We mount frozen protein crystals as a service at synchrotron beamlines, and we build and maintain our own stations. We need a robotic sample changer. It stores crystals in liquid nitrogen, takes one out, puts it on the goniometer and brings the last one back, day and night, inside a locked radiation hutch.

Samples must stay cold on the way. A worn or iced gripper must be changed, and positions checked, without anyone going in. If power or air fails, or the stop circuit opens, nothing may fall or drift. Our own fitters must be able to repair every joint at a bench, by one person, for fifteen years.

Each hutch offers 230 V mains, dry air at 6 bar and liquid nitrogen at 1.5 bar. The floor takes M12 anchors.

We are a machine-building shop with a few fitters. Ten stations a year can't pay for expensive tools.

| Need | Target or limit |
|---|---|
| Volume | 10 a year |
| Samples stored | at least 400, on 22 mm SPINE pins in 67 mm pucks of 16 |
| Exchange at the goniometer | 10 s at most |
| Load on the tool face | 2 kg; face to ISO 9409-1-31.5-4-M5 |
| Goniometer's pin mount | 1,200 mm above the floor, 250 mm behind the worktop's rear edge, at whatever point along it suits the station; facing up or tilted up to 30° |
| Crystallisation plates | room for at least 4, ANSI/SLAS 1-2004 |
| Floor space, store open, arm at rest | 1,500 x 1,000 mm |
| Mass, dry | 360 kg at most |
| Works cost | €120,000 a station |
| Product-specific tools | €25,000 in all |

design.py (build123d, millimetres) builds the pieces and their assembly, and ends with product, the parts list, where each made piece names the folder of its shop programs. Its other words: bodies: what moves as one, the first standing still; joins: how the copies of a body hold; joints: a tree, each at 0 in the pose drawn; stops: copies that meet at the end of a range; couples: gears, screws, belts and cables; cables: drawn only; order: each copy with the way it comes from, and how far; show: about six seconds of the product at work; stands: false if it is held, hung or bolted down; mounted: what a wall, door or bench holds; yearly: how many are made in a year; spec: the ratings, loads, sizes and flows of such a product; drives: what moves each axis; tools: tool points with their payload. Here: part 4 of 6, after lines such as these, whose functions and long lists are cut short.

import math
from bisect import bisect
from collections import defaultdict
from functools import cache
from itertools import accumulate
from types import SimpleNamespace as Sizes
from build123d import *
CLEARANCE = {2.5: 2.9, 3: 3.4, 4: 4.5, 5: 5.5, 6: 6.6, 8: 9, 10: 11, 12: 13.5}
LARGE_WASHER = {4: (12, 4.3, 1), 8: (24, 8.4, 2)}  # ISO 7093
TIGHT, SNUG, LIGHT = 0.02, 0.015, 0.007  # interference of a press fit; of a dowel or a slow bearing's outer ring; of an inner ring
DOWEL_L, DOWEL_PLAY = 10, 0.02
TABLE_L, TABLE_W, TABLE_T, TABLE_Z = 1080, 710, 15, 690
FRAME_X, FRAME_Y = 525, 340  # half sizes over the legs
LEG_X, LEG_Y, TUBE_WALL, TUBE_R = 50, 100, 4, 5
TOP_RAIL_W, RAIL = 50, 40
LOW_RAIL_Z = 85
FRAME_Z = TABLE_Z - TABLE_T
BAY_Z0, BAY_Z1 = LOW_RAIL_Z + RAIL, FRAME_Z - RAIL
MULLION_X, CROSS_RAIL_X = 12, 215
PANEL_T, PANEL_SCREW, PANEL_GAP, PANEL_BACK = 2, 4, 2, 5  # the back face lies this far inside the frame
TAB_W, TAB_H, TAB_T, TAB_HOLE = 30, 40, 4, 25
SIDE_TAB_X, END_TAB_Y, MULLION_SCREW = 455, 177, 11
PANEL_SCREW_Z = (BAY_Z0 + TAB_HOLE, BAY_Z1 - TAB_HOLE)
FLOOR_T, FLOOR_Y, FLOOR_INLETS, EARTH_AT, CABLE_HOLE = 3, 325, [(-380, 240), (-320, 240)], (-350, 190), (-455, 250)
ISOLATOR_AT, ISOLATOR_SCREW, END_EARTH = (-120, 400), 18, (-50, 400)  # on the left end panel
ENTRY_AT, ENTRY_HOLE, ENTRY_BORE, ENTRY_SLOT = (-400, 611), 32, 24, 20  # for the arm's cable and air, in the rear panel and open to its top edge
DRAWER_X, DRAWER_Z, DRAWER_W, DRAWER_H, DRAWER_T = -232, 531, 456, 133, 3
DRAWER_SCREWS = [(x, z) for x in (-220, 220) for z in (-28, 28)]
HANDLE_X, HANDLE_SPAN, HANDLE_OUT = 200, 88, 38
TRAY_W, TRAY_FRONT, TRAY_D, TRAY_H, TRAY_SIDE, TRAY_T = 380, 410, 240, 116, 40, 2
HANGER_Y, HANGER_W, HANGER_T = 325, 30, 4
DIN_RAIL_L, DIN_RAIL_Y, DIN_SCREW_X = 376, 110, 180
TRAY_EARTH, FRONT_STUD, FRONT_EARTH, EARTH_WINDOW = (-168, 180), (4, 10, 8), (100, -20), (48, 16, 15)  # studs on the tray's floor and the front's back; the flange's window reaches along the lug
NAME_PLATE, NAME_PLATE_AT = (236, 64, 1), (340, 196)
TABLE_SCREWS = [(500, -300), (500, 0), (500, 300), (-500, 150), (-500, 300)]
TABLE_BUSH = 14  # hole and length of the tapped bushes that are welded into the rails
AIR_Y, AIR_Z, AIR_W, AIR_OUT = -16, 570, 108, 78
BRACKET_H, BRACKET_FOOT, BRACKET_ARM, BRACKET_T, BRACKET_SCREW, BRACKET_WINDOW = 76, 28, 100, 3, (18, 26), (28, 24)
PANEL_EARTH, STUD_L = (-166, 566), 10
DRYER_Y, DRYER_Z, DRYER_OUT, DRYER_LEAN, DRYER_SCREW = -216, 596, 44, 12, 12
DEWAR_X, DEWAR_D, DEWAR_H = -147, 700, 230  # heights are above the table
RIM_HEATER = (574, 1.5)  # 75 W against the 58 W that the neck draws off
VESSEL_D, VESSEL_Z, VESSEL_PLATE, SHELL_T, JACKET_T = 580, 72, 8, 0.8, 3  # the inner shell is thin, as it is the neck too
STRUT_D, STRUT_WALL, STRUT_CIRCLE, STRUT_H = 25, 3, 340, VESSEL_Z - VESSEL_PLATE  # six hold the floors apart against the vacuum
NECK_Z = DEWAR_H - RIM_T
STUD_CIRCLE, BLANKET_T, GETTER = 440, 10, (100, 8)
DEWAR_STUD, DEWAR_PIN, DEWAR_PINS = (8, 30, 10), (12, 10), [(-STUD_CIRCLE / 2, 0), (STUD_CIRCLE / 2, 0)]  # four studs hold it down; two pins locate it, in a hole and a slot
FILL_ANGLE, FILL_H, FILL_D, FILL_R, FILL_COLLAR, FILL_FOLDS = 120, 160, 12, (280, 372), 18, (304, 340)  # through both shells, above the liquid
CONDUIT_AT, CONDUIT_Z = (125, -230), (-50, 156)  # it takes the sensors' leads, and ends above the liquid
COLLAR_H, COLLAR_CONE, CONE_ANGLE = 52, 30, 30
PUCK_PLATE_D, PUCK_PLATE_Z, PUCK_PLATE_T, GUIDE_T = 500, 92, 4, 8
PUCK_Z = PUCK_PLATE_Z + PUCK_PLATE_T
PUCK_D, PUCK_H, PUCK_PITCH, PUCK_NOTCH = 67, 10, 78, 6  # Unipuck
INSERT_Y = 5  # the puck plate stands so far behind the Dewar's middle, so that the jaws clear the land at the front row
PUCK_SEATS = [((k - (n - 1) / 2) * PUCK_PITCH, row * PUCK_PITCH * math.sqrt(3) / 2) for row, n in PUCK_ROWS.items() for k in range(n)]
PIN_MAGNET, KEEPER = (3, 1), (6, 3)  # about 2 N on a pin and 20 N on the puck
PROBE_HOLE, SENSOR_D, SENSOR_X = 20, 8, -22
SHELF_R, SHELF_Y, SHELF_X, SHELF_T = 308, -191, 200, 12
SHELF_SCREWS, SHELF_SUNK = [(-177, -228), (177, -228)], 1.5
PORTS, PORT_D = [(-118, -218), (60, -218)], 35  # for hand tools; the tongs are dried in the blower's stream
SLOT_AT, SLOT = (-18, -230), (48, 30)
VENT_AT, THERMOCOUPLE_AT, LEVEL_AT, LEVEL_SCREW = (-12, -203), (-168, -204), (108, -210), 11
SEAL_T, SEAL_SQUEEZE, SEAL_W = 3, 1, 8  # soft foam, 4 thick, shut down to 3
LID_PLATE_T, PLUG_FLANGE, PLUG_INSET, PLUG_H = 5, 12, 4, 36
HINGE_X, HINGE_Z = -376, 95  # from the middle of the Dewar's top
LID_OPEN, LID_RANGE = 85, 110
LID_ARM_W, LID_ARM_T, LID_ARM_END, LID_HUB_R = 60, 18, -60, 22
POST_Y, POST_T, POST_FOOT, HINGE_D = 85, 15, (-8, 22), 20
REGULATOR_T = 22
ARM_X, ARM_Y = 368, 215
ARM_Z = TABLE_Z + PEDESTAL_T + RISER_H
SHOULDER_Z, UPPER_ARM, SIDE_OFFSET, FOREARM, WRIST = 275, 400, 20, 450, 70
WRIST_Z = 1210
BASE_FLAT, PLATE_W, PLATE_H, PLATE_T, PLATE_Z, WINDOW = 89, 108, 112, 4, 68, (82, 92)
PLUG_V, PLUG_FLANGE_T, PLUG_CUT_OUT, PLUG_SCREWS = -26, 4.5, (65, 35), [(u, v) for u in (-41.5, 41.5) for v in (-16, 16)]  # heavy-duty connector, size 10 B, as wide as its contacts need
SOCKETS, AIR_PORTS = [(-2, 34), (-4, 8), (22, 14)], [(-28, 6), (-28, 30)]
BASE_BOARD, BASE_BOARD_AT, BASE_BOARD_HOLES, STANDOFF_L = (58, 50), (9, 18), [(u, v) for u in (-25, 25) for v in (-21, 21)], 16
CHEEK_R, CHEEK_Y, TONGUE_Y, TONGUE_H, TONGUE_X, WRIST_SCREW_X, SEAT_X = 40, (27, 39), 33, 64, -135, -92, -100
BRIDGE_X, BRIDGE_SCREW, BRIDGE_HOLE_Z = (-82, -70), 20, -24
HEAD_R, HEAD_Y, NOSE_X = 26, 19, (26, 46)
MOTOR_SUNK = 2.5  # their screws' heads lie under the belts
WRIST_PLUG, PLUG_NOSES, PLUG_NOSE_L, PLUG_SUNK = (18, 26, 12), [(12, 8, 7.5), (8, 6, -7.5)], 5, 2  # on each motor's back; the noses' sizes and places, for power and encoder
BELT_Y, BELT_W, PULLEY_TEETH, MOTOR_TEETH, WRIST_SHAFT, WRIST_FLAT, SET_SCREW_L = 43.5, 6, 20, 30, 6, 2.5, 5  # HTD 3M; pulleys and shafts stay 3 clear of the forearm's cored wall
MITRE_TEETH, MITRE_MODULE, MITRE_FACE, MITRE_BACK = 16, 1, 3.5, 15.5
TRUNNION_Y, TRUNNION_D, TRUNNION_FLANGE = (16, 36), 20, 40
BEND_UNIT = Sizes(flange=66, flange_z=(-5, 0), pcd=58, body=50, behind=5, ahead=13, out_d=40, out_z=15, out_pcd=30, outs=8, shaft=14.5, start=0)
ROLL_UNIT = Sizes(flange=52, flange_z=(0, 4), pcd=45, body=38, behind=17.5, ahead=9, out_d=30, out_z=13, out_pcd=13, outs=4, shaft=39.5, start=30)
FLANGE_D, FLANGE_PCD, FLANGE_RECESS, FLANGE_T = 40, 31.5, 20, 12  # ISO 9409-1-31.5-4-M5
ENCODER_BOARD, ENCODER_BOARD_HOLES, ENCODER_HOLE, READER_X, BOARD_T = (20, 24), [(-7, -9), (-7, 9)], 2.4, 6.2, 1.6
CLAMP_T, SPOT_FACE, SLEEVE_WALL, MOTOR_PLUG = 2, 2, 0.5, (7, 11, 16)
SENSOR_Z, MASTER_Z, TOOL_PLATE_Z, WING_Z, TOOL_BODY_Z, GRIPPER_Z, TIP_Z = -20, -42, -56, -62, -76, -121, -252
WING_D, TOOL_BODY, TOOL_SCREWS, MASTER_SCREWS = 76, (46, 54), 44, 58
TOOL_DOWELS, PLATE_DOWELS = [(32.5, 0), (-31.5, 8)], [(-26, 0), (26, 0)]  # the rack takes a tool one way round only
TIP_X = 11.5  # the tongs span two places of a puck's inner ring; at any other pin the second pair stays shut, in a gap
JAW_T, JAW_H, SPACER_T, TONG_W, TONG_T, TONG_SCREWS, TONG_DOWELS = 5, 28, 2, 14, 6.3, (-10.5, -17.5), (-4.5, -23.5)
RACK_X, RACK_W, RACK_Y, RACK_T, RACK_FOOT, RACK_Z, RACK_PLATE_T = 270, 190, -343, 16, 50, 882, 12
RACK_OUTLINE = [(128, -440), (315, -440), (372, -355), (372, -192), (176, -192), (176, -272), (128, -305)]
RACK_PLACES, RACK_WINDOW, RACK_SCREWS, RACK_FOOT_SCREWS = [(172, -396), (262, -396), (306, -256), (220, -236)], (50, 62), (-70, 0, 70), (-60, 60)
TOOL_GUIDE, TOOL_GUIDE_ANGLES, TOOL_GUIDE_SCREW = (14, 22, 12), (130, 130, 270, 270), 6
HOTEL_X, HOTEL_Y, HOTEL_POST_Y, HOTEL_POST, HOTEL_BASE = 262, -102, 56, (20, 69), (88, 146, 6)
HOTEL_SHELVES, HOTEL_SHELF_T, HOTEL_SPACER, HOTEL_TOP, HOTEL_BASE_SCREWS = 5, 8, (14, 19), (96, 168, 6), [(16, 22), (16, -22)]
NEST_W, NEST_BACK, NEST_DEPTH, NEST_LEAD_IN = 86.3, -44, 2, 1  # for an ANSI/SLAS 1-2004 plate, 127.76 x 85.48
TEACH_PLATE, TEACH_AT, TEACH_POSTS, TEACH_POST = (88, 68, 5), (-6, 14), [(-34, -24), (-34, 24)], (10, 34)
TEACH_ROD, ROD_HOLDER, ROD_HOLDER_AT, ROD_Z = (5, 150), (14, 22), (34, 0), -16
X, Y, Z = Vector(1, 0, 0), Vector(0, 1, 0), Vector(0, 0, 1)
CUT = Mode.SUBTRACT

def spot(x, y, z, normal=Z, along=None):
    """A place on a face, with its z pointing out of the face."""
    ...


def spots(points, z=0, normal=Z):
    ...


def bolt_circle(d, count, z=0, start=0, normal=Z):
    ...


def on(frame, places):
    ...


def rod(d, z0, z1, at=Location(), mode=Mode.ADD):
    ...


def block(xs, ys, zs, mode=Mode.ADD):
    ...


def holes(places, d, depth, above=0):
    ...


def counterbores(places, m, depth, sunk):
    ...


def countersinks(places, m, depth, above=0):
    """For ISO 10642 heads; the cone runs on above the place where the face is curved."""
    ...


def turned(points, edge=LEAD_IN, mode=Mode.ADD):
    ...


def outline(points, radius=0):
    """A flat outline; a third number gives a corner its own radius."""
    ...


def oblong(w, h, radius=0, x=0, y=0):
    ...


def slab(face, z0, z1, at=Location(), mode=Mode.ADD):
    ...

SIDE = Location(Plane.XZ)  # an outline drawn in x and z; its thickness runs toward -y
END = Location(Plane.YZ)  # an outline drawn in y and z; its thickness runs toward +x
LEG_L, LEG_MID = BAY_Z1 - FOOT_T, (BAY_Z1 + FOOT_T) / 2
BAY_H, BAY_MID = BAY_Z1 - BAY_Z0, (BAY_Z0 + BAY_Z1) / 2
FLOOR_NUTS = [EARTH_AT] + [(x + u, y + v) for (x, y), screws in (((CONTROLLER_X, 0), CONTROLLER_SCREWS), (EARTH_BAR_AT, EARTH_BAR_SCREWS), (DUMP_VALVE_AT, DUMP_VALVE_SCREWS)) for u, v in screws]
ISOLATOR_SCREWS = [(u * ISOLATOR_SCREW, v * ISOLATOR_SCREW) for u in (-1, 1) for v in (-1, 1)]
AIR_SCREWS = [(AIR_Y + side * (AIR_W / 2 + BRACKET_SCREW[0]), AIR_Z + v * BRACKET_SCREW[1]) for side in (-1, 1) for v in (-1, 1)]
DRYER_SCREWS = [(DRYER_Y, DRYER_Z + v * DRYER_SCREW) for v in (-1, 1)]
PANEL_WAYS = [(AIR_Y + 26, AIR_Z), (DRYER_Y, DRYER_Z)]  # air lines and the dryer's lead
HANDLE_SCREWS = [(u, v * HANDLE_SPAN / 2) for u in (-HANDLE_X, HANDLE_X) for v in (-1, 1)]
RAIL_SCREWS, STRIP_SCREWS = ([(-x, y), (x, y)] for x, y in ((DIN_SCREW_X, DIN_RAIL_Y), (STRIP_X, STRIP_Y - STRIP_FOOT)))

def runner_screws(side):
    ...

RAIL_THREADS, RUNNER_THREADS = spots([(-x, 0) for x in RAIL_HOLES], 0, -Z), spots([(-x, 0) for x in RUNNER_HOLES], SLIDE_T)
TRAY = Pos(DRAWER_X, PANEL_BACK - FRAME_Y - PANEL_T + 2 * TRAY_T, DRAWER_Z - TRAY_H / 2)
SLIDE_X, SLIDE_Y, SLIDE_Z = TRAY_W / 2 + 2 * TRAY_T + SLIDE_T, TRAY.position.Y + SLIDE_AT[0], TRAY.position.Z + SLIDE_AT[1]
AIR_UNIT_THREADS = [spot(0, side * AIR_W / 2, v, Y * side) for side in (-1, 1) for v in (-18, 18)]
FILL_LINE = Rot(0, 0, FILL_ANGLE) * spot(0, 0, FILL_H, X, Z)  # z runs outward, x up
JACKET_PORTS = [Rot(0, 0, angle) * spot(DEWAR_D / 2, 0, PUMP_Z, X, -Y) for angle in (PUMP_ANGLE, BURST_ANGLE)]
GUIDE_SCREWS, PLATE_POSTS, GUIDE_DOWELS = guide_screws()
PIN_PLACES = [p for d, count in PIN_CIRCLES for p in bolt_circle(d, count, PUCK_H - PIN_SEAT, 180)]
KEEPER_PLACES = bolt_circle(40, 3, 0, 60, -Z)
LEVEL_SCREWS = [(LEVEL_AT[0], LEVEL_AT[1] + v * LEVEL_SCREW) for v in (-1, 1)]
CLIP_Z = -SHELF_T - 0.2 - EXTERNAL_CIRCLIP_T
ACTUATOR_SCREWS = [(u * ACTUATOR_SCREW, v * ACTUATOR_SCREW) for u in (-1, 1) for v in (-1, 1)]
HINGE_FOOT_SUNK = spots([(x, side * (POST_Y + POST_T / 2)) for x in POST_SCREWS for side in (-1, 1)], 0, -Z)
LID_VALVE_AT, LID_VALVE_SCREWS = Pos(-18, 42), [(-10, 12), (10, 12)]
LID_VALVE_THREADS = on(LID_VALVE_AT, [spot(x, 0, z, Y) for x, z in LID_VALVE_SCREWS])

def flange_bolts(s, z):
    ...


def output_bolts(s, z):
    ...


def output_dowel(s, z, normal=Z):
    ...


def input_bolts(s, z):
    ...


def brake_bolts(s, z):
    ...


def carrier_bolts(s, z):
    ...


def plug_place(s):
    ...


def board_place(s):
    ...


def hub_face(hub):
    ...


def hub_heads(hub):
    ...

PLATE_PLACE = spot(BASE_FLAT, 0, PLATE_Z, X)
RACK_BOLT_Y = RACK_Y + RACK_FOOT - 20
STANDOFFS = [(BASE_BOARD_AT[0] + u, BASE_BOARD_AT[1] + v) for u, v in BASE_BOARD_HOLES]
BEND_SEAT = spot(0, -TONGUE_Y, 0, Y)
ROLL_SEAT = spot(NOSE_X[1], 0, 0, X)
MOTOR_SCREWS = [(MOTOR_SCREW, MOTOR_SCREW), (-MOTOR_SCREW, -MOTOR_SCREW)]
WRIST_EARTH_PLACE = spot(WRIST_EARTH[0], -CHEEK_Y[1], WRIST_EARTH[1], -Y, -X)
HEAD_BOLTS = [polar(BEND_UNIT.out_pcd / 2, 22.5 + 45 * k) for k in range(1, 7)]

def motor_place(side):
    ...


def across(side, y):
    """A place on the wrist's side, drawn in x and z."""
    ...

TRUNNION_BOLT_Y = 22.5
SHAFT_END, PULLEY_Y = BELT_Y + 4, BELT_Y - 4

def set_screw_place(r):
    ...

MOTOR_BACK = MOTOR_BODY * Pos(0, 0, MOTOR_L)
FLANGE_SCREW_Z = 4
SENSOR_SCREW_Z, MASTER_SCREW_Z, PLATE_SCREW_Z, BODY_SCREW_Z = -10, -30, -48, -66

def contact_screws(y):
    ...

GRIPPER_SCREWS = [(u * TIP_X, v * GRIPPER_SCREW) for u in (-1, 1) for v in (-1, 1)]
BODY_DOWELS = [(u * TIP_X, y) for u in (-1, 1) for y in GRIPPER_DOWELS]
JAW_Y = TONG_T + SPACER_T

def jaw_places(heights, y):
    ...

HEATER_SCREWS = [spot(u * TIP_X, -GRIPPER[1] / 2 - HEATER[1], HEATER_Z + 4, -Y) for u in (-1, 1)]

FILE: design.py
def make_touch_probe():
    with BuildPart() as probe:
        turned([(0, 0), (17, 0), (17, -70), (13, -78), (13, -150), (5, -162), (5, -186), (2.5, -192), (0, -192)])
        rod(14, -140, -60, Pos(13, 13))  # its switch's barrel
        holes([spot(0, 0, 0)], 5, 15)
    return probe.part


def make_laser_tool():
    with BuildPart() as laser:
        slab(oblong(30, 36, 3), -44, 0)
        rod(20, 0, 42, spot(0, 0, -56, -Y))
        block((-10, 10), (-10, 12), (-66, -44))
        holes([spot(0, 0, 0)], 5, 12)
    return laser.part


def make_dust_cap():
    with BuildPart() as cap:
        turned([(0, -5), (13, -5), (13, 0), (27, 0), (27, 16), (22, 23), (6, 23), (6, 19), (0, 19)])
    return cap.part


# ---------------------------------------------------------------- tool rack and plate hotel
RACK_H = RACK_Z - RACK_PLATE_T - TABLE_Z - RACK_PLATE_T


def make_rack_foot():
    with BuildPart() as foot:
        block((-RACK_W / 2, RACK_W / 2), (-RACK_T / 2, RACK_FOOT - RACK_T / 2), (0, RACK_PLATE_T))
        countersinks(spots([(x, 0) for x in RACK_SCREWS], 0, -Z), 6, RACK_PLATE_T)
        counterbores(spots([(x, RACK_BOLT_Y - RACK_Y) for x in RACK_FOOT_SCREWS], RACK_PLATE_T), 8, RACK_PLATE_T, 4)
    return foot.part


def make_rack_upright():
    with BuildPart() as upright:
        block((-RACK_W / 2, RACK_W / 2), (-RACK_T / 2, RACK_T / 2), (0, RACK_H))
        holes(spots([(x, 0) for x in RACK_SCREWS], 0, -Z) + spots([(x, 0) for x in RACK_SCREWS], RACK_H), 6, 18)
    return upright.part


RACK_DOWELS = [(x + u, y + v) for x, y in RACK_PLACES for u, v in TOOL_DOWELS]
TOOL_GUIDES = [Pos(x, y) * Rot(0, 0, angle) * Pos(WING_D / 2 + 0.5, 0) for (x, y), angle in zip(RACK_PLACES, TOOL_GUIDE_ANGLES)]
TOOL_GUIDE_SCREWS = [(TOOL_GUIDE[0] - 5, v * TOOL_GUIDE_SCREW) for v in (-1, 1)]


def make_tool_guide():
    """Its bevel leads a tool's rim down on the dowels."""
    w, length, h = TOOL_GUIDE
    with BuildPart() as guide:
        block((0, w), (-length / 2, length / 2), (0, h))
        chamfer(guide.faces().sort_by(Axis.Z)[-1].edges().sort_by(Axis.X)[0], 3)
        counterbores(spots(TOOL_GUIDE_SCREWS, h), 4, h, 4.5)
    return guide.part


def make_rack_plate():
    with BuildPart() as plate:
        slab(outline(RACK_OUTLINE, 18), -RACK_PLATE_T, 0)
        for x, y in RACK_PLACES:
            slab(oblong(*RACK_WINDOW, 5, x, y), -RACK_PLATE_T, 0, mode=CUT)
        x, y = RACK_PLACES[1]
        block((x - 12, x + 12), (y, y - 60), (-RACK_PLATE_T, 0), CUT)  # the laser's nose passes here
        countersinks(spots([(RACK_X + x, RACK_Y) for x in RACK_SCREWS]), 6, RACK_PLATE_T)
        holes(spots(RACK_DOWELS), 5 - SNUG, RACK_PLATE_T)
        holes([place for guide in TOOL_GUIDES for place in on(guide, spots(TOOL_GUIDE_SCREWS))], 4, RACK_PLATE_T)
    return plate.part


HOTEL_COLUMNS = [(0, -HOTEL_POST_Y), (0, HOTEL_POST_Y)]


def make_hotel_base():
    w, length, t = HOTEL_BASE
    with BuildPart() as base:
        slab(oblong(w, length, 6, -6), 0, t)
        countersinks(spots(HOTEL_COLUMNS, 0, -Z), 6, t)
        holes(spots(HOTEL_BASE_SCREWS, t), CLEARANCE[6], t)
    return base.part


def make_hotel_post():
    d, h = HOTEL_POST
    with BuildPart() as post:
        turned([(0, 0), (d / 2, 0), (d / 2, h), (0, h)])
        holes([spot(0, 0, h), spot(0, 0, 0, -Z)], 6, 18)
    return post.part


def make_hotel_shelf():
    """A plate comes in from +x, and drops into the nest against its back wall."""
    nest, edge = oblong(120, NEST_W, 3, NEST_BACK + 60), HOTEL_SHELF_T - NEST_LEAD_IN
    with BuildPart() as shelf:
        slab(outline([(-48, -68), (14, -68), (14, -4), (48, -4), (48, 68), (-48, 68)], 3), 0, HOTEL_SHELF_T)
        slab(nest, HOTEL_SHELF_T - NEST_DEPTH, edge, mode=CUT)
        extrude(Pos(0, 0, edge) * nest, NEST_LEAD_IN, dir=Z, taper=-45, mode=CUT)
        holes(spots(HOTEL_COLUMNS, HOTEL_SHELF_T), CLEARANCE[6], HOTEL_SHELF_T)
    return shelf.part


TEACH_SCREWS = [(TEACH_AT[0] + x, TEACH_AT[1] + y) for x, y in TEACH_POSTS]


def make_hotel_top(liner):
    w, length, t = HOTEL_TOP
    with BuildPart() as top:
        slab(outline([(-w / 2 - 4, -length / 2, 26), (w / 2 - 4, -length / 2, 3), (w / 2 - 4, length / 2, 3), (-w / 2 - 4, length / 2, 26)]), 0, t)
        holes(spots(HOTEL_COLUMNS, t), CLEARANCE[6], t)
        holes(spots(TEACH_SCREWS, t), CLEARANCE[5] if liner else 5, t)
    return top.part


def make_teach_plate():
    w, length, t = TEACH_PLATE
    with BuildPart() as plate:
        slab(oblong(w, length, 3), 0, t)
        holes(spots(TEACH_POSTS + [(10, 0), ROD_HOLDER_AT], t), CLEARANCE[5], t)
    return plate.part


def make_teach_pin():
    with BuildPart() as pin:
        turned([(0, 0), (18, 0), (18, 4), (7, 7), (6, 14), (3, 16), (3, 30), (0, 30)])
        holes([spot(0, 0, 0, -Z)], 5, 10)
    return pin.part


def make_rod_holder():
    d, h = ROD_HOLDER
    with BuildPart() as holder:
        turned([(0, -h), (d / 2, -h), (d / 2, 0), (0, 0)])
        holes([spot(0, 0, 0)], 5, 9)
        holes([spot(0, d / 2, ROD_Z, Y)], TEACH_ROD[0] + 0.1, d)
    return holder.part


def make_teach_rod():
    d, length = TEACH_ROD
    with BuildPart() as bar:
        rod(d, -length / 2, length / 2)
    return bar.part


# ---------------------------------------------------------------- places, bodies, joins and order of assembly
PLACES, BODIES, JOINS, SCREWS = defaultdict(list), {"frame": []}, [], {}
SCREW_STANDARDS = {"Cap": "ISO4762 M", "Button": "ISO7380 M", "Sunk": "ISO10642 M", "Tapping": "TAPPING "}
HERE, FETCH = Location(), 300  # pieces come from so far away, unless their step says otherwise


def direction(frame, way):
    return [round(v, 5) for v in (frame * Pos(way)).position - frame.position]


def point(frame, *at):
    return [round(v, 3) for v in (frame * Pos(*at)).position]


def join(first, second, how):
    """Joins each of the first copies with its partner, or with the only one, among the second."""
    JOINS.extend([a, second[k % len(second)], how] for k, a in enumerate(first))


class Bench:
    """What is built up in one place: its steps, in the coordinates of a frame."""

    def __init__(self, name, frame=HERE, body="frame"):
        self.name, self.frame, self.body, self.steps = name, frame, body, []

    def lay(self, piece, places=HERE, body=None):
        names = []
        for place in places if isinstance(places, list) else [places]:
            PLACES[piece].append(self.frame * place)
            names.append(f"{piece}-{len(PLACES[piece])}")
        BODIES.setdefault(body or self.body, []).extend(names)
        return names

    def step(self, names, way=Z, travel=None):
        self.steps.append({"put": names, "from": direction(self.frame, way), "travel": travel or FETCH})
        return names

    def put(self, piece, places=HERE, way=Z, travel=None, body=None):
        return self.step(self.lay(piece, places, body), way, travel)

    def insert(self, piece, places, travel=None, body=None):
        """Copies that each go in along their own z."""
        ways = defaultdict(list)
        for place in places:
            ways[tuple(direction(place, Z))].append(place)
        return [name for way, group in ways.items() for name in self.put(piece, group, Vector(way), travel, body)]

    def screw(self, kind, m, length, places, finish="", travel=None):
        piece = f"{kind} screw {'' if kind == 'Tapping' else 'M'}{m}x{length} {finish}".strip()
        SCREWS[piece] = {"bought": f"{SCREW_STANDARDS[kind]}{m}x{length}", **({"finish": SCREW_FINISHES[finish]} if finish else {})}
        return self.insert(piece, places, travel or length + 2)

    def bearing(self, size, place, way, inner_body, travel=None):
        inner, outer = self.lay(f"Bearing {size} inner ring", place, inner_body), self.lay(f"Bearing {size} outer ring", place)
        self.step(inner + outer, way, travel)
        return inner, outer

    def wind(self, piece, place=HERE, how="wound"):
        names = self.lay(piece, place)
        self.steps.append({"put": names, "in_place": how})
        return names

    def take(self, group, way=Z, travel=None):
        self.steps += [{"group": group.name, "steps": group.steps}]
        self.step([f"@{group.name}"], way, travel)

    def moved(self, frame, body=None):
        """The same bench, seen from another frame."""
        other = Bench(self.name, frame, body or self.body)
        other.steps = self.steps
        return other


BLUE, GREY, WRIST_GREY, MINT, DEWAR_GREY, RED = "#1f9be0 paint", "#96958f paint", "#c6c6bc paint", "#b9d6c6 paint", "#575755 paint", "#b3202c paint"
SCREW_FINISHES = {"red": RED, "blue": BLUE, "bright": "stainless steel"}


def posture(x, y, z):
    """The heading, and the angles of axes 2, 3 and 5, that put the wrist's centre there with the tool plumb."""
    span = math.hypot(x - ARM_X, y - ARM_Y)
    out, rise = math.sqrt(span**2 - SIDE_OFFSET**2), z - ARM_Z - SHOULDER_Z
    chord = math.hypot(out, rise)
    shoulder = 90 - math.degrees(math.atan2(rise, out) + math.acos((UPPER_ARM**2 + chord**2 - FOREARM**2) / (2 * UPPER_ARM * chord)))
    elbow = 180 - math.degrees(math.acos((UPPER_ARM**2 + FOREARM**2 - chord**2) / (2 * UPPER_ARM * FOREARM)))
    return math.degrees(math.atan2(y - ARM_Y, x - ARM_X) - math.asin(SIDE_OFFSET / span)), shoulder, elbow, 180 - shoulder - elbow


SLOT_X, SLOT_Y = DEWAR_X + SLOT_AT[0], SLOT_AT[1]
HEADING, ANGLE_2, ANGLE_3, ANGLE_5 = posture(SLOT_X, SLOT_Y, WRIST_Z)
ANGLE_1 = HEADING + 180
BASE = Pos(ARM_X, ARM_Y, ARM_Z)
SHOULDER = BASE * Rot(0, 0, HEADING)
BEAM = SHOULDER * Pos(0, 0, SHOULDER_Z) * Rot(0, ANGLE_2 - 90, 0)
ELBOW = BEAM * Pos(UPPER_ARM, SIDE_OFFSET, 0) * Rot(0, ANGLE_3, 0)
FORK = ELBOW * Pos(FOREARM, 0, 0)
HEAD = FORK * Rot(0, ANGLE_5, 0)
TOOL = Pos(SLOT_X, SLOT_Y, WRIST_Z - WRIST)
DEWAR = Pos(DEWAR_X, 0, TABLE_Z)
INSERT = DEWAR * Pos(0, INSERT_Y)
HINGE = DEWAR * Pos(HINGE_X, 0, DEWAR_H + HINGE_Z)
LID_ARM = HINGE * Rot(0, -LID_OPEN, 0)
LID = LID_ARM * Pos(-HINGE_X, 0, -HINGE_Z)
FRONT, REAR = spot(0, PANEL_BACK - FRAME_Y, 0, -Y, X), spot(0, FRAME_Y - PANEL_BACK, 0, Y, -X)
RIGHT, LEFT = spot(FRAME_X - PANEL_BACK, 0, 0, X, Y), spot(PANEL_BACK - FRAME_X, 0, 0, -X, -Y)
DIN_RAIL = TRAY * Pos(0, DIN_RAIL_Y, TRAY_T)
RAIL_MODULES = {"Power supply": (-135, 60, 95), "Fieldbus modules": (-32, 140, 70), "Safety relay": (76, 68, 95), "Circuit breaker": (135, 36, 70), "Earth terminal": (159, 10, 50)}
PARKED = ("Touch probe", "Laser tool", "gripper")
AIR_UNIT = Pos(FRAME_X - PANEL_BACK + PANEL_T + AIR_OUT, AIR_Y, AIR_Z)
DRYER = Pos(FRAME_X - PANEL_BACK + PANEL_T + DRYER_OUT, DRYER_Y, DRYER_Z)
PANEL_STUD, END_STUD = RIGHT * spot(*PANEL_EARTH, 0, -Z), LEFT * spot(*END_EARTH, 0, -Z)
DRAWER = FRONT * Pos(DRAWER_X, DRAWER_Z, PANEL_T)
TRAY_STUD, FRONT_LUG = TRAY * spot(*TRAY_EARTH, TRAY_T), DRAWER * spot(*FRONT_EARTH, -1, -Z)
ISOLATOR = LEFT * Pos(*ISOLATOR_AT)
ON_FLOOR = Pos(0, 0, BAY_Z0 + FLOOR_T)
SLIDES = [spot(DRAWER_X + side * SLIDE_X, SLIDE_Y, SLIDE_Z, -X * side, -Y) for side in (-1, 1)]
NITROGEN_VALVE = DEWAR * FILL_LINE * spot(0, 0, FILL_R[1], -Z, Y)
ACTUATOR = HINGE * spot(0, -POST_Y - POST_T, 0, -Y, X)


def weld_frame(shop):
    corners = [Pos(u * (FRAME_X - LEG_X / 2), v * (FRAME_Y - LEG_Y / 2)) * Rot(0, 0, 90 - 90 * u) for u in (-1, 1) for v in (-1, 1)]
    feet = shop.put("Foot plate", corners)
    legs = shop.put("Leg", [place * Pos(0, 0, LEG_MID) for place in corners])
    low = LOW_RAIL_Z + RAIL / 2
    sides = shop.put("Side low rail", [spot(0, v * (FRAME_Y - RAIL / 2), low, X) for v in (-1, 1)])
    ends = shop.put("End low rail", [spot(u * (FRAME_X - RAIL / 2), 0, low, Y, X * u) for u in (-1, 1)])
    sheet = Bench("floor", Pos(0, 0, BAY_Z0))
    floor = sheet.put("Cabinet floor")
    join(sheet.insert("Clinch nut M6", spots(FLOOR_NUTS, 0, -Z)), floor, "press")
    shop.take(sheet)
    mullion = shop.put("Mullion", Pos(MULLION_X, PANEL_BACK + RAIL / 2 - FRAME_Y, BAY_MID))
    top = FRAME_Z - RAIL / 2
    tops = shop.put("Side top rail", [spot(0, v * (FRAME_Y - TOP_RAIL_W / 2), top, X * v, Y * v) for v in (-1, 1)])
    caps = [shop.put(name, spot(u * (FRAME_X - TOP_RAIL_W / 2), 0, top, -Y * u, X * u))[0] for name, u in (("Left top rail", -1), ("Right top rail", 1))]
    cross = shop.put("Cross rail", spot(CROSS_RAIL_X, 0, top, Y))
    for pair in ((legs, feet), (legs, sides), (legs, tops), (legs[:2], ends[:1]), (legs[2:], ends[1:]), (legs[:2], caps[:1]), (legs[2:], caps[1:]), (tops, caps[:1]), (tops, caps[1:]),
                 (sides, floor), (tops, cross), (sides[:1] + tops[:1], mullion)):
        join(*pair, "weld")  # MIG
    hangers = shop.put("Slide hanger", [Pos(DRAWER_X + side * (SLIDE_X + HANGER_T / 2) - HANGER_T / 2, 0) * END for side in (-1, 1)], X, 8)
    for rail in tops:
        join(hangers, [rail], "weld")
    join(shop.put("Table bush", spots(TABLE_SCREWS, FRAME_Z - TABLE_BUSH)), [caps[x > 0] for x, _ in TABLE_SCREWS], "weld")
    for face, u, rails in ((FRONT, SIDE_TAB_X, (sides[0], tops[0])), (REAR, SIDE_TAB_X, (sides[1], tops[1])), (LEFT, END_TAB_Y, (ends[0], caps[0])), (RIGHT, END_TAB_Y, (ends[1], caps[1]))):
        tabs = [face * Pos(side * u, z, -TAB_T) * Rot(0, 0, turn) for side in (-1, 1) for z, turn in ((BAY_Z0, 0), (BAY_Z1, 180))]
        join(shop.insert("Panel tab", tabs), rails, "weld")


def build_drawer():
    bench = Bench("drawer", DRAWER)
    front = bench.put("Drawer front")
    join(bench.put("Earth stud", Pos(*FRONT_EARTH), -Z), front, "weld")
    fit_earth_lug(bench.moved(FRONT_LUG))
    bench.put("Handle", [Pos(u, 0, DRAWER_T) for u in (-HANDLE_X, HANDLE_X)])
    inside, tray = bench.moved(HERE), Bench("tray")
    sheet = tray.put("Drawer tray", TRAY)
    join(tray.insert("Clinch nut M4", on(TRAY, spots(RAIL_SCREWS + STRIP_SCREWS, 0, -Z))), sheet, "press")
    earth_panel(tray, sheet, TRAY_STUD)
    inside.take(tray, Y)
    bench.screw("Cap", 4, 12, spots(HANDLE_SCREWS, -TRAY_T, -Z))
    for side, place in zip((-1, 1), SLIDES):
        inside.step(inside.lay("Slide rail", place) + inside.lay("Slide runner", place), X * side)
        inside.screw("Button", 4, 6, on(TRAY, runner_screws(side)))
    rail = inside.put("Mounting rail", DIN_RAIL)
    inside.screw("Button", 4, 6, on(TRAY, spots(RAIL_SCREWS, TRAY_T + 1)))
    inside.put("Cable clamp", TRAY)
    inside.screw("Button", 4, 8, on(TRAY, spots(STRIP_SCREWS, TRAY_T + 3)))
    for name, (x, _, _) in RAIL_MODULES.items():
        join(inside.put(name, DIN_RAIL * Pos(x, 0)), rail, "snap")
    return bench


def fit_earth_lug(stud):
    stud.put("Earth lug M4")
    stud.put("Nut M4", Pos(0, 0, 0.8))


def earth_panel(bench, panel, place):
    earth = bench.moved(place)
    join(earth.put("Clinch stud", Pos(0, 0, -PANEL_T), -Z), panel, "press")
    fit_earth_lug(earth)


def hang_panels(shop):
    heads = lambda face, columns: on(face, spots([(u, z) for u in columns for z in PANEL_SCREW_Z], PANEL_T))
    left, drawer = Bench("left front panel"), FRONT * Pos(DRAWER_X, DRAWER_Z)
    sheet = left.insert("Left front panel", [FRONT])
    join(left.insert("Clinch nut M4", on(drawer, spots(DRAWER_SCREWS, 0, -Z))), sheet, "press")
    shop.take(left, -Y)
    shop.screw("Button", PANEL_SCREW, 6, heads(FRONT, (-SIDE_TAB_X, MULLION_X - MULLION_SCREW)))
    shop.take(build_drawer(), -Y)
    shop.screw("Button", 4, 8, [slide * place * Pos(0, 0, HANGER_T) for slide in SLIDES for place in RAIL_THREADS])
    shop.screw("Sunk", 4, 8, on(drawer, spots(DRAWER_SCREWS, PANEL_T + DRAWER_T)))
    service = Bench("service panel")
    panel = service.put("Service panel", RIGHT, X)
    join(service.put("Grommet", RIGHT * Pos(*PANEL_WAYS[0], PANEL_T), X), panel, "snap")
    join(service.insert("Clinch nut M5", on(RIGHT, spots(AIR_SCREWS, 0, -Z))), panel, "press")
    earth_panel(service, panel, PANEL_STUD)
    air = Bench("air unit", AIR_UNIT)
    air.put("Air unit")
    for side in (-1, 1):
        air.put("Air bracket", spot(-AIR_OUT, side * AIR_W / 2, 0, Y * side), Y * side)
    air.screw("Cap", 4, 10, [place * Pos(0, 0, BRACKET_T) for place in AIR_UNIT_THREADS])
    service.take(air, X)
    service.screw("Button", 5, 8, on(RIGHT, spots(AIR_SCREWS, PANEL_T + BRACKET_T)))
    service.put("Dryer", DRYER, X)
    service.screw("Cap", 5, 10, on(RIGHT, spots(DRYER_SCREWS, 0, -Z)))
    shop.take(service, X)
    end = Bench("end panel")
    earth_panel(end, end.insert("End panel", [LEFT]), END_STUD)
    end.put("Isolator", ISOLATOR, X)
    end.insert("Isolator handle", [ISOLATOR * Pos(0, 0, PANEL_T)])
    end.screw("Button", 4, 16, on(ISOLATOR, spots(ISOLATOR_SCREWS, PANEL_T + 5)))
    shop.take(end, -X)
    rear = shop.insert("Rear panel", [REAR])
    join(shop.insert("Cable entry", [REAR * Pos(*ENTRY_AT)]), rear, "snap")
    right = shop.insert("Right front panel", [FRONT])
    join(shop.insert("Name plate", [FRONT * Pos(*NAME_PLATE_AT, PANEL_T)]), right, "glue")
    ends = heads(RIGHT, (-END_TAB_Y, END_TAB_Y)) + heads(LEFT, (-END_TAB_Y, END_TAB_Y))
    shop.insert("Washer M4 red", ends)
    shop.screw("Button", PANEL_SCREW, 8, [place * Pos(0, 0, LARGE_WASHER[PANEL_SCREW][2]) for place in ends], "red")
    shop.screw("Button", PANEL_SCREW, 6, heads(FRONT, (MULLION_X + MULLION_SCREW, SIDE_TAB_X)) + heads(REAR, (-SIDE_TAB_X, SIDE_TAB_X)))


def build_dewar():
    bench = Bench("dewar", DEWAR)
    inner = bench.put("Inner shell", Pos(0, 0, VESSEL_Z))
    floor = bench.put("Inner floor", Pos(0, 0, VESSEL_Z), -Z)
    neck = bench.put("Neck ring", Pos(0, 0, NECK_Z - VESSEL_PLATE))
    conduit = bench.put("Bellows tube", Pos(*CONDUIT_AT), -Z)
    posts = bench.moved(INSERT).put("Plate post", spots(PLATE_POSTS, VESSEL_Z + VESSEL_PLATE))
    centre = bench.moved(INSERT).put("Centre pin", Pos(0, 0, VESSEL_Z + VESSEL_PLATE))
    join(floor + neck, inner, "weld")  # TIG, here and below
    join(conduit + posts + centre, floor, "weld")
    join(bench.put("Getter", Pos(0, 0, VESSEL_Z), -Z) + bench.put("Floor strut", bolt_circle(STRUT_CIRCLE, 6, VESSEL_PLATE), -Z), floor, "glue")
    join(bench.put("Insulation", Pos(0, 0, VESSEL_Z), -Z), inner, "glue")
    jacket = Bench("jacket", DEWAR)
    outer = jacket.put("Outer shell")
    bottom = jacket.put("Outer floor", HERE, -Z)
    join(jacket.put("Weld stud", bolt_circle(STUD_CIRCLE, 4, 0, 45), -Z) + jacket.put("Locating pin", spots(DEWAR_PINS)) + outer, bottom, "weld")  # the floor's seam is dressed flush
    join(jacket.insert("Pump-out valve", JACKET_PORTS[:1]) + jacket.insert("Burst disc", JACKET_PORTS[1:]), outer, "weld")
    bench.take(jacket, -Z)
    join(neck, outer, "weld")
    join(conduit, bottom, "weld")
    pipe = bench.insert("Fill pipe", [FILL_LINE])
    join(inner + outer + bench.moved(DEWAR * FILL_LINE).put("Phase separator", HERE, -Z, 30), pipe, "weld")
    insert = Bench("puck insert", INSERT * Pos(0, 0, PUCK_PLATE_Z))
    plate = insert.put("Puck plate")
    join(insert.put("Puck sensor", spots([(x + SENSOR_X, y) for x, y in PUCK_SEATS]), -Z), plate, "glue")
    join(insert.put("Dowel 3x10", spots(GUIDE_DOWELS)), plate, "press")
    guide = insert.put("Puck guide", Pos(0, 0, PUCK_PLATE_T))
    insert.screw("Button", 4, 12, spots(GUIDE_SCREWS, PUCK_PLATE_T + GUIDE_T), "bright")
    join(insert.put("Puck shield", Pos(0, 0, PUCK_PLATE_T + GUIDE_T)), guide, "glue")
    bench.take(insert)
    bench.moved(INSERT).screw("Button", 5, 20, spots(PLATE_POSTS, PUCK_Z + GUIDE_T), "bright")
    collar = bench.put("Neck collar", Pos(0, 0, NECK_Z - RIM_HEATER[1] - COLLAR_H))
    join(inner + bench.put("Rim heater", Pos(0, 0, NECK_Z - RIM_HEATER[1])), collar, "glue")
    join(bench.put("Rim cover", Pos(0, 0, NECK_Z)), neck, "glue")
    puck = Bench("puck", INSERT * Pos(0, 0, PUCK_Z))
    disc = puck.put("Puck")
    puck.put("Puck post", Pos(0, 0, PUCK_H))
    puck.screw("Sunk", 4, 16, [spot(0, 0, 0, -Z)], "bright")
    magnets = puck.put("Pin magnet", [place * Pos(0, 0, -PIN_MAGNET[1]) for place in PIN_PLACES])
    keepers = puck.insert("Puck magnet", [place * Pos(0, 0, -KEEPER[1]) for place in KEEPER_PLACES])
    join(magnets + keepers, disc, "glue")
    join(puck.put("Sample pin", PIN_PLACES), magnets, "magnet")
    bench.take(puck)
    join(keepers, plate, "magnet")
    shelf = Bench("shelf", DEWAR * Pos(0, 0, DEWAR_H + SHELF_T))
    board = shelf.put("Port shelf", Pos(0, 0, -SHELF_T))
    bushes = shelf.put("Drying port", Pos(*PORTS[0])) + shelf.put("Loading port", Pos(*PORTS[1]))
    join(bushes, board, "press")
    join(shelf.put("Circlip", spots(PORTS, CLIP_Z), -Z), bushes, "snap")
    shelf.put("Thermocouple", Pos(*THERMOCOUPLE_AT))
    shelf.put("Level probe", Pos(*LEVEL_AT, -SHELF_T), -Z)
    shelf.screw("Button", 4, 20, spots(LEVEL_SCREWS), "red")
    bench.take(shelf)
    bench.screw("Cap", 5, 16, spots(SHELF_SCREWS, DEWAR_H + SHELF_T - SHELF_SUNK), "red")
    return bench


def build_lid():
    lid = Bench("lid", LID, "lid")
    plate = lid.put("Lid plate", Pos(0, 0, SEAL_T + PLUG_FLANGE))
    plug = lid.put("Lid plug", Pos(0, 0, SEAL_T), -Z)
    pan = lid.put("Lid pan", Pos(0, 0, SEAL_T))
    join(plug + pan, plate, "glue")
    join(lid.put("Lid seal", HERE, -Z), plug, "glue")
    return lid

def build_hinge():
    bench = Bench("hinge", HINGE)
    bench.put("Hinge foot", Pos(0, 0, -DEWAR_H - HINGE_Z))
    rings = []
    for name, side in (("Drive post", -1), ("Idler post", 1)):
        post = Bench(name.lower(), HINGE)
        plate = post.put(name, Pos(0, side * (POST_Y + POST_T / 2) + POST_T / 2, 0) * SIDE)
        inner, outer = post.bearing(6004, spot(0, side * POST_Y, 0, Y * side), -Y * side, "lid")
        join(outer, plate, "press")
        rings += inner
        bench.take(post)
    bench.screw("Sunk", 6, 25, on(Pos(0, 0, -DEWAR_H - HINGE_Z), HINGE_FOOT_SUNK))
    moving = bench.moved(LID_ARM, "lid")
    arm = moving.put("Lid arm")
    moving.put("Hinge spacer", [spot(0, side * LID_ARM_W / 2, 0, Y * side) for side in (-1, 1)])
    shaft = moving.put("Hinge shaft", spot(0, 0, 0, -Y, X), -Y)
    join(rings, shaft, "glue")
    join(moving.put("Dowel 6x40", Pos(0, 0, -20)), arm, "press")
    vane = moving.lay("Lid vane", spot(0, -POST_Y - POST_T, 0, -Y, X))
    drive = bench.moved(ACTUATOR)
    drive.step(drive.lay("Lid actuator") + vane)
    join(vane, shaft, "glue")
    drive.screw("Cap", 6, 25, spots(ACTUATOR_SCREWS, -POST_T, -Z))
    drive.put("Lid regulator", LID_VALVE_AT, Y)
    drive.put("Lid valve", LID_VALVE_AT * Pos(0, REGULATOR_T), Y)
    drive.screw("Cap", 4, 45, [place * Pos(0, 0, REGULATOR_T + 16) for place in LID_VALVE_THREADS])
    return bench


def build_cartridge(axis, s, seat_frame, output_frame, fixed, moving):
    rotor, name = f"rotor {axis}", lambda piece: f"{piece} {s.size}"
    core = Bench(f"reducer {axis}", seat_frame, rotor)
    housing, shaft_in = core.lay(name("Reducer housing"), body=fixed), core.lay(name("Reducer input"))
    output = core.moved(output_frame, moving).lay(name("Reducer output"))
    core.step(housing + output + shaft_in)
    shaft = core.put(name("Rotor shaft"), HERE, -Z)
    core.screw("Cap", s.in_screw, s.in_screw_l, input_bolts(s, s.in_z - s.in_screw_l + 4.5))
    magnets = core.put(name("Rotor"), HERE, -Z)
    inner, _ = core.moved(seat_frame, fixed).bearing(BEARING_NUMBERS[s.bearing], Pos(0, 0, s.wall_z - s.bearing[2]), -Z, rotor)
    bench = Bench(f"cartridge {axis}", seat_frame, fixed)
    can = bench.put(name("Motor housing"))
    stator = bench.put(name("Stator"))
    bench.take(core)
    bench.put(name("Wave washer"), HERE, -Z)
    disc = bench.lay(name("Brake disc"), body=rotor)
    bench.step(bench.lay(name("Brake body")) + disc, -Z)
    bench.screw("Cap", s.brake_screw, s.brake_screw_l, brake_bolts(s, s.brake_z))
    plug = bench.insert("Motor plug", [plug_place(s)])
    code = bench.put(name("Code disc"), HERE, -Z, body=rotor)
    encoder = Bench(f"encoder {axis}", seat_frame, fixed)
    carrier = encoder.put(name("Encoder carrier"))
    join(encoder.put(name("Cable sleeve")), carrier, "glue")
    encoder.insert("Encoder board", [board_place(s)])
    encoder.screw("Tapping", 2.2, 6.5, on(board_place(s), spots(ENCODER_BOARD_HOLES, BOARD_T)))
    bench.take(encoder, -Z)
    bench.screw("Cap", 3, 16, carrier_bolts(s, s.carrier_z))
    join(magnets + disc + code, shaft, "glue")
    join(inner, shaft, "press")
    join(stator + plug, can, "glue")
    return Sizes(s=s, bench=bench, housing=housing, seat=seat_frame, output=output_frame, fixed=fixed, moving=moving, by=stator + magnets, between=shaft_in + output)


def seal_joint(bench, joint):
    join(bench.put(f"V-ring {joint.s.size}"), joint.housing, "press")  # stretched on


def fit_cartridge(arm, *sizes):
    """Builds a joint's cartridge aside, and bolts it into its link."""
    joint = build_cartridge(*sizes)
    link, s = arm.moved(joint.seat, joint.fixed), joint.s
    link.take(joint.bench)
    link.screw("Cap", s.screw, s.screw_l, flange_bolts(s, s.flange_t))
    seal_joint(link, joint)
    return joint


BEARING_NUMBERS = {(35, 47, 7): 6807, (25, 37, 7): 6805, (20, 32, 7): 6804, (6, 13, 5): 686, (20, 42, 12): 6004}


def bolt_output(bench, joint, hub):
    """hub: the copy that lies on the reducer's output."""
    link, s = bench.moved(joint.output, joint.moving), joint.s
    join(link.put(f"Sleeve bush {s.size}"), hub, "press")
    clamp = Bench(f"harness clamp {joint.moving}", joint.output * Pos(0, 0, s.link_z), joint.moving)
    plate = clamp.put(f"Harness clamp {s.size}")
    join(clamp.put(f"Clamp bush {s.size}"), plate, "snap")
    link.take(clamp)
    link.screw("Cap", s.out_screw, s.out_screw_l, output_bolts(s, s.link_z + CLAMP_T))


def pin_link(piece, frame, joint):
    """The pin that clocks a link is pressed into it on the bench, and slides into the reducer's output: no press force passes the bearing."""
    bench, s = Bench(f"pinned {piece.lower()}", joint.output, joint.moving), joint.s
    link = bench.put(piece, joint.output.inverse() * frame)
    join(bench.insert(f"Diamond pin {s.dowel}x10", [output_dowel(s, s.out_z + DOWEL_L / 2, -Z)]), link, "press")
    return bench, link


def bolt_link(bench, piece, frame, joint):
    pinned, link = pin_link(piece, frame, joint)
    bench.moved(joint.output).take(pinned)
    bolt_output(bench, joint, link)
    return link


def bolt_to_hub(bench, flange, hub, piece, frame, joint):
    link = bench.moved(joint.output, joint.moving)
    join(link.put(f"Dowel {hub.s.dowel}x10", Pos(hub.pcd / 2, 0, hub_face(hub) - DOWEL_L / 2)), flange, "press")
    link.put(piece, joint.output.inverse() * frame)
    link.screw("Cap", hub.screw, hub.screw_l, hub_heads(hub))


def close_cover(bench, piece, cover, place):
    lid = Bench(piece.lower(), bench.frame * place, bench.body)
    disc = lid.put(piece)
    lid.wind(f"O-ring {cover.mouth - 3}", Pos(0, 0, -3.15), "opened")
    here = bench.moved(bench.frame * place)
    here.take(lid)
    here.screw("Sunk", 4, cover.screw_l, bolt_circle(cover.screws, 3, cover.dome, 70))
    return disc


BASE_BOARD_PLACE = spot(*BASE_BOARD_AT, PLATE_T - STANDOFF_L, -Z)


def build_connector_plate():
    bench = Bench("connector plate", BASE * PLATE_PLACE)
    plate = bench.put("Connector plate")
    join(bench.put("Standoff", spots(STANDOFFS, PLATE_T, -Z)), plate, "press")
    bench.put("Arm plug", Pos(0, PLUG_V, PLATE_T))
    bench.screw("Cap", 4, 8, spots([(u, PLUG_V + v) for u, v in PLUG_SCREWS], PLATE_T + PLUG_FLANGE_T), "blue", FETCH)
    bench.put("User socket", spots(SOCKETS, PLATE_T))
    bench.put("Air fitting", spots(AIR_PORTS, PLATE_T))
    bench.insert("Base board", [BASE_BOARD_PLACE])
    bench.screw("Cap", 3, 8, spots(STANDOFFS, PLATE_T - STANDOFF_L - BOARD_T, -Z))
    return bench


def fit_gear_unit(bench, name, seat_frame, output_frame, bodies):
    housing, output, shaft = (bench.moved(frame, body).lay(f"{name} {part}") for frame, body, part in zip((seat_frame, output_frame, seat_frame), bodies, ("housing", "output", "input")))
    return housing + output + shaft


def fit_wrist_motor(bench, axis, side):
    at = motor_place(side)
    bench.step(bench.lay("Wrist motor", at) + bench.lay("Wrist motor rotor", at, f"rotor {axis}"), -Y * side)
    bench.screw("Cap", 3, 10, on(at, spots(MOTOR_SCREWS, CHEEK_Y[1] - TONGUE_Y - MOTOR_SUNK)))


def fit_pulley(bench, piece):
    bench.put(piece)
    bench.insert("Set screw M3x5", [set_screw_place(WRIST_FLAT + SET_SCREW_L)], 14)


def build_wrist():
    head = Bench("head", HEAD, "wrist")
    head.put("Wrist head")
    roll = Bench("roll unit", HEAD * ROLL_SEAT, "input 6")
    roll_unit = roll.step(fit_gear_unit(roll, "Roll reducer", HEAD * ROLL_SEAT, TOOL * spot(0, 0, WRIST - NOSE_X[1], -Z), ("wrist", "tool", "input 6")))
    join(roll.put("Mitre gear", spot(0, 0, -NOSE_X[1]), -Z), roll_unit[2:], "glue")
    head.take(roll, X)
    head.screw("Cap", 3, 10, on(ROLL_SEAT, bolt_circle(ROLL_UNIT.pcd, 6, ROLL_UNIT.flange_z[1], ROLL_UNIT.start)))
    pinned, flange = Bench("pinned tool flange", TOOL, "tool"), head.moved(TOOL, "tool")
    disc = pinned.put("Tool flange", HERE, -Z)
    join(pinned.put("Dowel 5x10", Pos(FLANGE_PCD / 2, 0, -4.5), -Z), disc, "press")
    flange.take(pinned, -Z)
    flange.screw("Cap", 3, 12, bolt_circle(ROLL_UNIT.out_pcd, 4, FLANGE_SCREW_Z, 45, -Z))
    cross, half_tooth = Bench("cross shaft", HEAD * spot(0, 0, 0, Y), "wrist"), Rot(0, 0, 180 / MITRE_TEETH)
    shaft = cross.put("Cross shaft", half_tooth, body="cross shaft")
    rings = [cross.bearing(686, Pos(0, 0, TRUNNION_Y[0]), -Z, "cross shaft")]  # each inner ring is pressed on with the shaft's other end on the anvil
    trunnion = cross.put("Trunnion")
    rings += [cross.bearing(686, Pos(0, 0, TRUNNION_Y[1] - 5), Z, "cross shaft")]
    join(cross.put("Mitre gear", half_tooth, -Z, body="cross shaft"), shaft, "glue")
    for inner, outer in rings:
        join(inner, shaft, "press")
        join(outer, trunnion, "glue")
    head.take(cross, Y)
    bench = Bench("wrist", FORK, "forearm")
    bench.put("Reducer cheek")
    fit_wrist_motor(bench, 5, -1)
    bench.insert("Earth lug M4", [WRIST_EARTH_PLACE])
    bench.screw("Cap", 4, 6, [WRIST_EARTH_PLACE * Pos(0, 0, 0.8)])
    bench.step(fit_gear_unit(bench, "Bend reducer", FORK * BEND_SEAT, HEAD * BEND_SEAT, ("forearm", "wrist", "input 5")), -Y)
    bench.screw("Cap", 3, 10, on(BEND_SEAT, bolt_circle(BEND_UNIT.pcd, 6, BEND_UNIT.flange_z[0], BEND_UNIT.start, -Z)))
    bench.take(head, Y)
    bench.moved(HEAD, "wrist").screw("Cap", 3, 45, [spot(x, TRUNNION_BOLT_Y, z, Y) for x, z in HEAD_BOLTS])
    bench.put("Wrist bridge", HERE, Y)
    cheek = Bench("bearing cheek", FORK, "forearm")
    plate = cheek.put("Bearing cheek")
    inner, outer = cheek.bearing(6804, spot(0, CHEEK_Y[0], 0, Y), -Y, "wrist")
    join(inner + outer, trunnion + plate, "press")
    fit_wrist_motor(cheek, 6, 1)
    bench.take(cheek, Y)
    bench.screw("Cap", 4, 16, [across(side, CHEEK_Y[1] - 4.5)(sum(BRIDGE_X) / 2, v * BRIDGE_SCREW) for side in (-1, 1) for v in (-1, 1)])
    driven = {5: (FORK * BEND_SEAT * spot(0, 0, TONGUE_Y - PULLEY_Y, -Z), "input 5"), 6: (cross.frame * half_tooth * Pos(0, 0, PULLEY_Y), "cross shaft")}
    for axis, side in ((6, 1), (5, -1)):
        fit_pulley(bench.moved(FORK * motor_place(side) * Pos(0, 0, PULLEY_Y - TONGUE_Y), f"rotor {axis}"), "Motor pulley")
        fit_pulley(bench.moved(*driven[axis]), "Pulley")
        bench.wind(f"Belt {axis}", spot(0, side * BELT_Y, 0, Y))  # over the flanged pulley, and sideways on to the plain one; the motor's slots tension it
    for side in (-1, 1):  # the harness's loop reaches out of the forearm, so these go on before the wrist slides in, and come off once it is drawn out
        back = bench.moved(FORK * motor_place(side) * MOTOR_BACK)
        back.put("Wrist plug")
        back.screw("Cap", 3, 16, [Pos(0, 0, WRIST_PLUG[2] - PLUG_SUNK)])
    return bench


def pin_pair(bench, places):
    """A diamond pin, with a relieved side toward the dowel that goes in after it."""
    first, second = places
    facing = Location(Plane(first.position, x_dir=second.position - first.position, z_dir=Plane(first).z_dir))
    return bench.insert("Diamond pin 3x10", [facing]) + bench.insert("Dowel 3x10", [second])


def build_tool(name, frame, body, kind):
    bench = Bench(name, frame, body)
    core = bench.put("Tool body")
    join(pin_pair(bench, spots(PLATE_DOWELS, TOOL_PLATE_Z - DOWEL_L / 2)), core, "press")
    if kind == "gripper":
        for pair in (BODY_DOWELS[:2], BODY_DOWELS[2:]):
            join(pin_pair(bench, spots(pair, TOOL_BODY_Z + DOWEL_L / 2, -Z)), core, "press")
        for tip, u in (("left", -1), ("right", 1)):
            at = Pos(u * TIP_X, 0)
            jaws = [(at * Rot(0, 0, turn), f"{tip} jaw {k}" if body == "tool" else body) for k, turn in ((1, 0), (2, 180))]
            unit = Bench(f"{name} {tip} tongs", frame, body)
            unit.step(unit.lay("Gripper", at) + [unit.lay("Jaw", place, moving)[0] for place, moving in jaws])
            for place, moving in jaws:
                jaw = unit.moved(frame * place, moving)
                jaw.put("Tong insulator", spot(0, JAW_Y, GRIPPER_Z + sum(TONG_SCREWS) / 2, -Y), -Z)
                tong = jaw.put("Tong", HERE, -Z)
                join(jaw.put("Dowel 3x10", jaw_places(TONG_DOWELS, JAW_Y + JAW_T - 0.5 - DOWEL_L), Y, 12), tong, "press")
                jaw.screw("Cap", 3, 8, jaw_places(TONG_SCREWS, JAW_Y + JAW_T - 3))
            bench.take(unit, -Z)
        bench.screw("Cap", 3, 16, spots(GRIPPER_SCREWS, BODY_SCREW_Z))
        bench.put("Gripper heater", HERE, -Y)
        bench.screw("Cap", 3, 10, [place * Pos(0, 0, -3) for place in HEATER_SCREWS])
    else:
        bench.put(kind, Pos(0, 0, TOOL_BODY_Z), -Z)
        bench.screw("Cap", 5, 20, [spot(0, 0, BODY_SCREW_Z)])
    plate = bench.put("Changer plate")
    bench.put("Contact block", HERE, Y)
    bench.screw("Cap", 3, 20, contact_screws(43))
    bench.screw("Cap", 4, 16, bolt_circle(TOOL_SCREWS, 4, PLATE_SCREW_Z, 45))
    return bench, plate
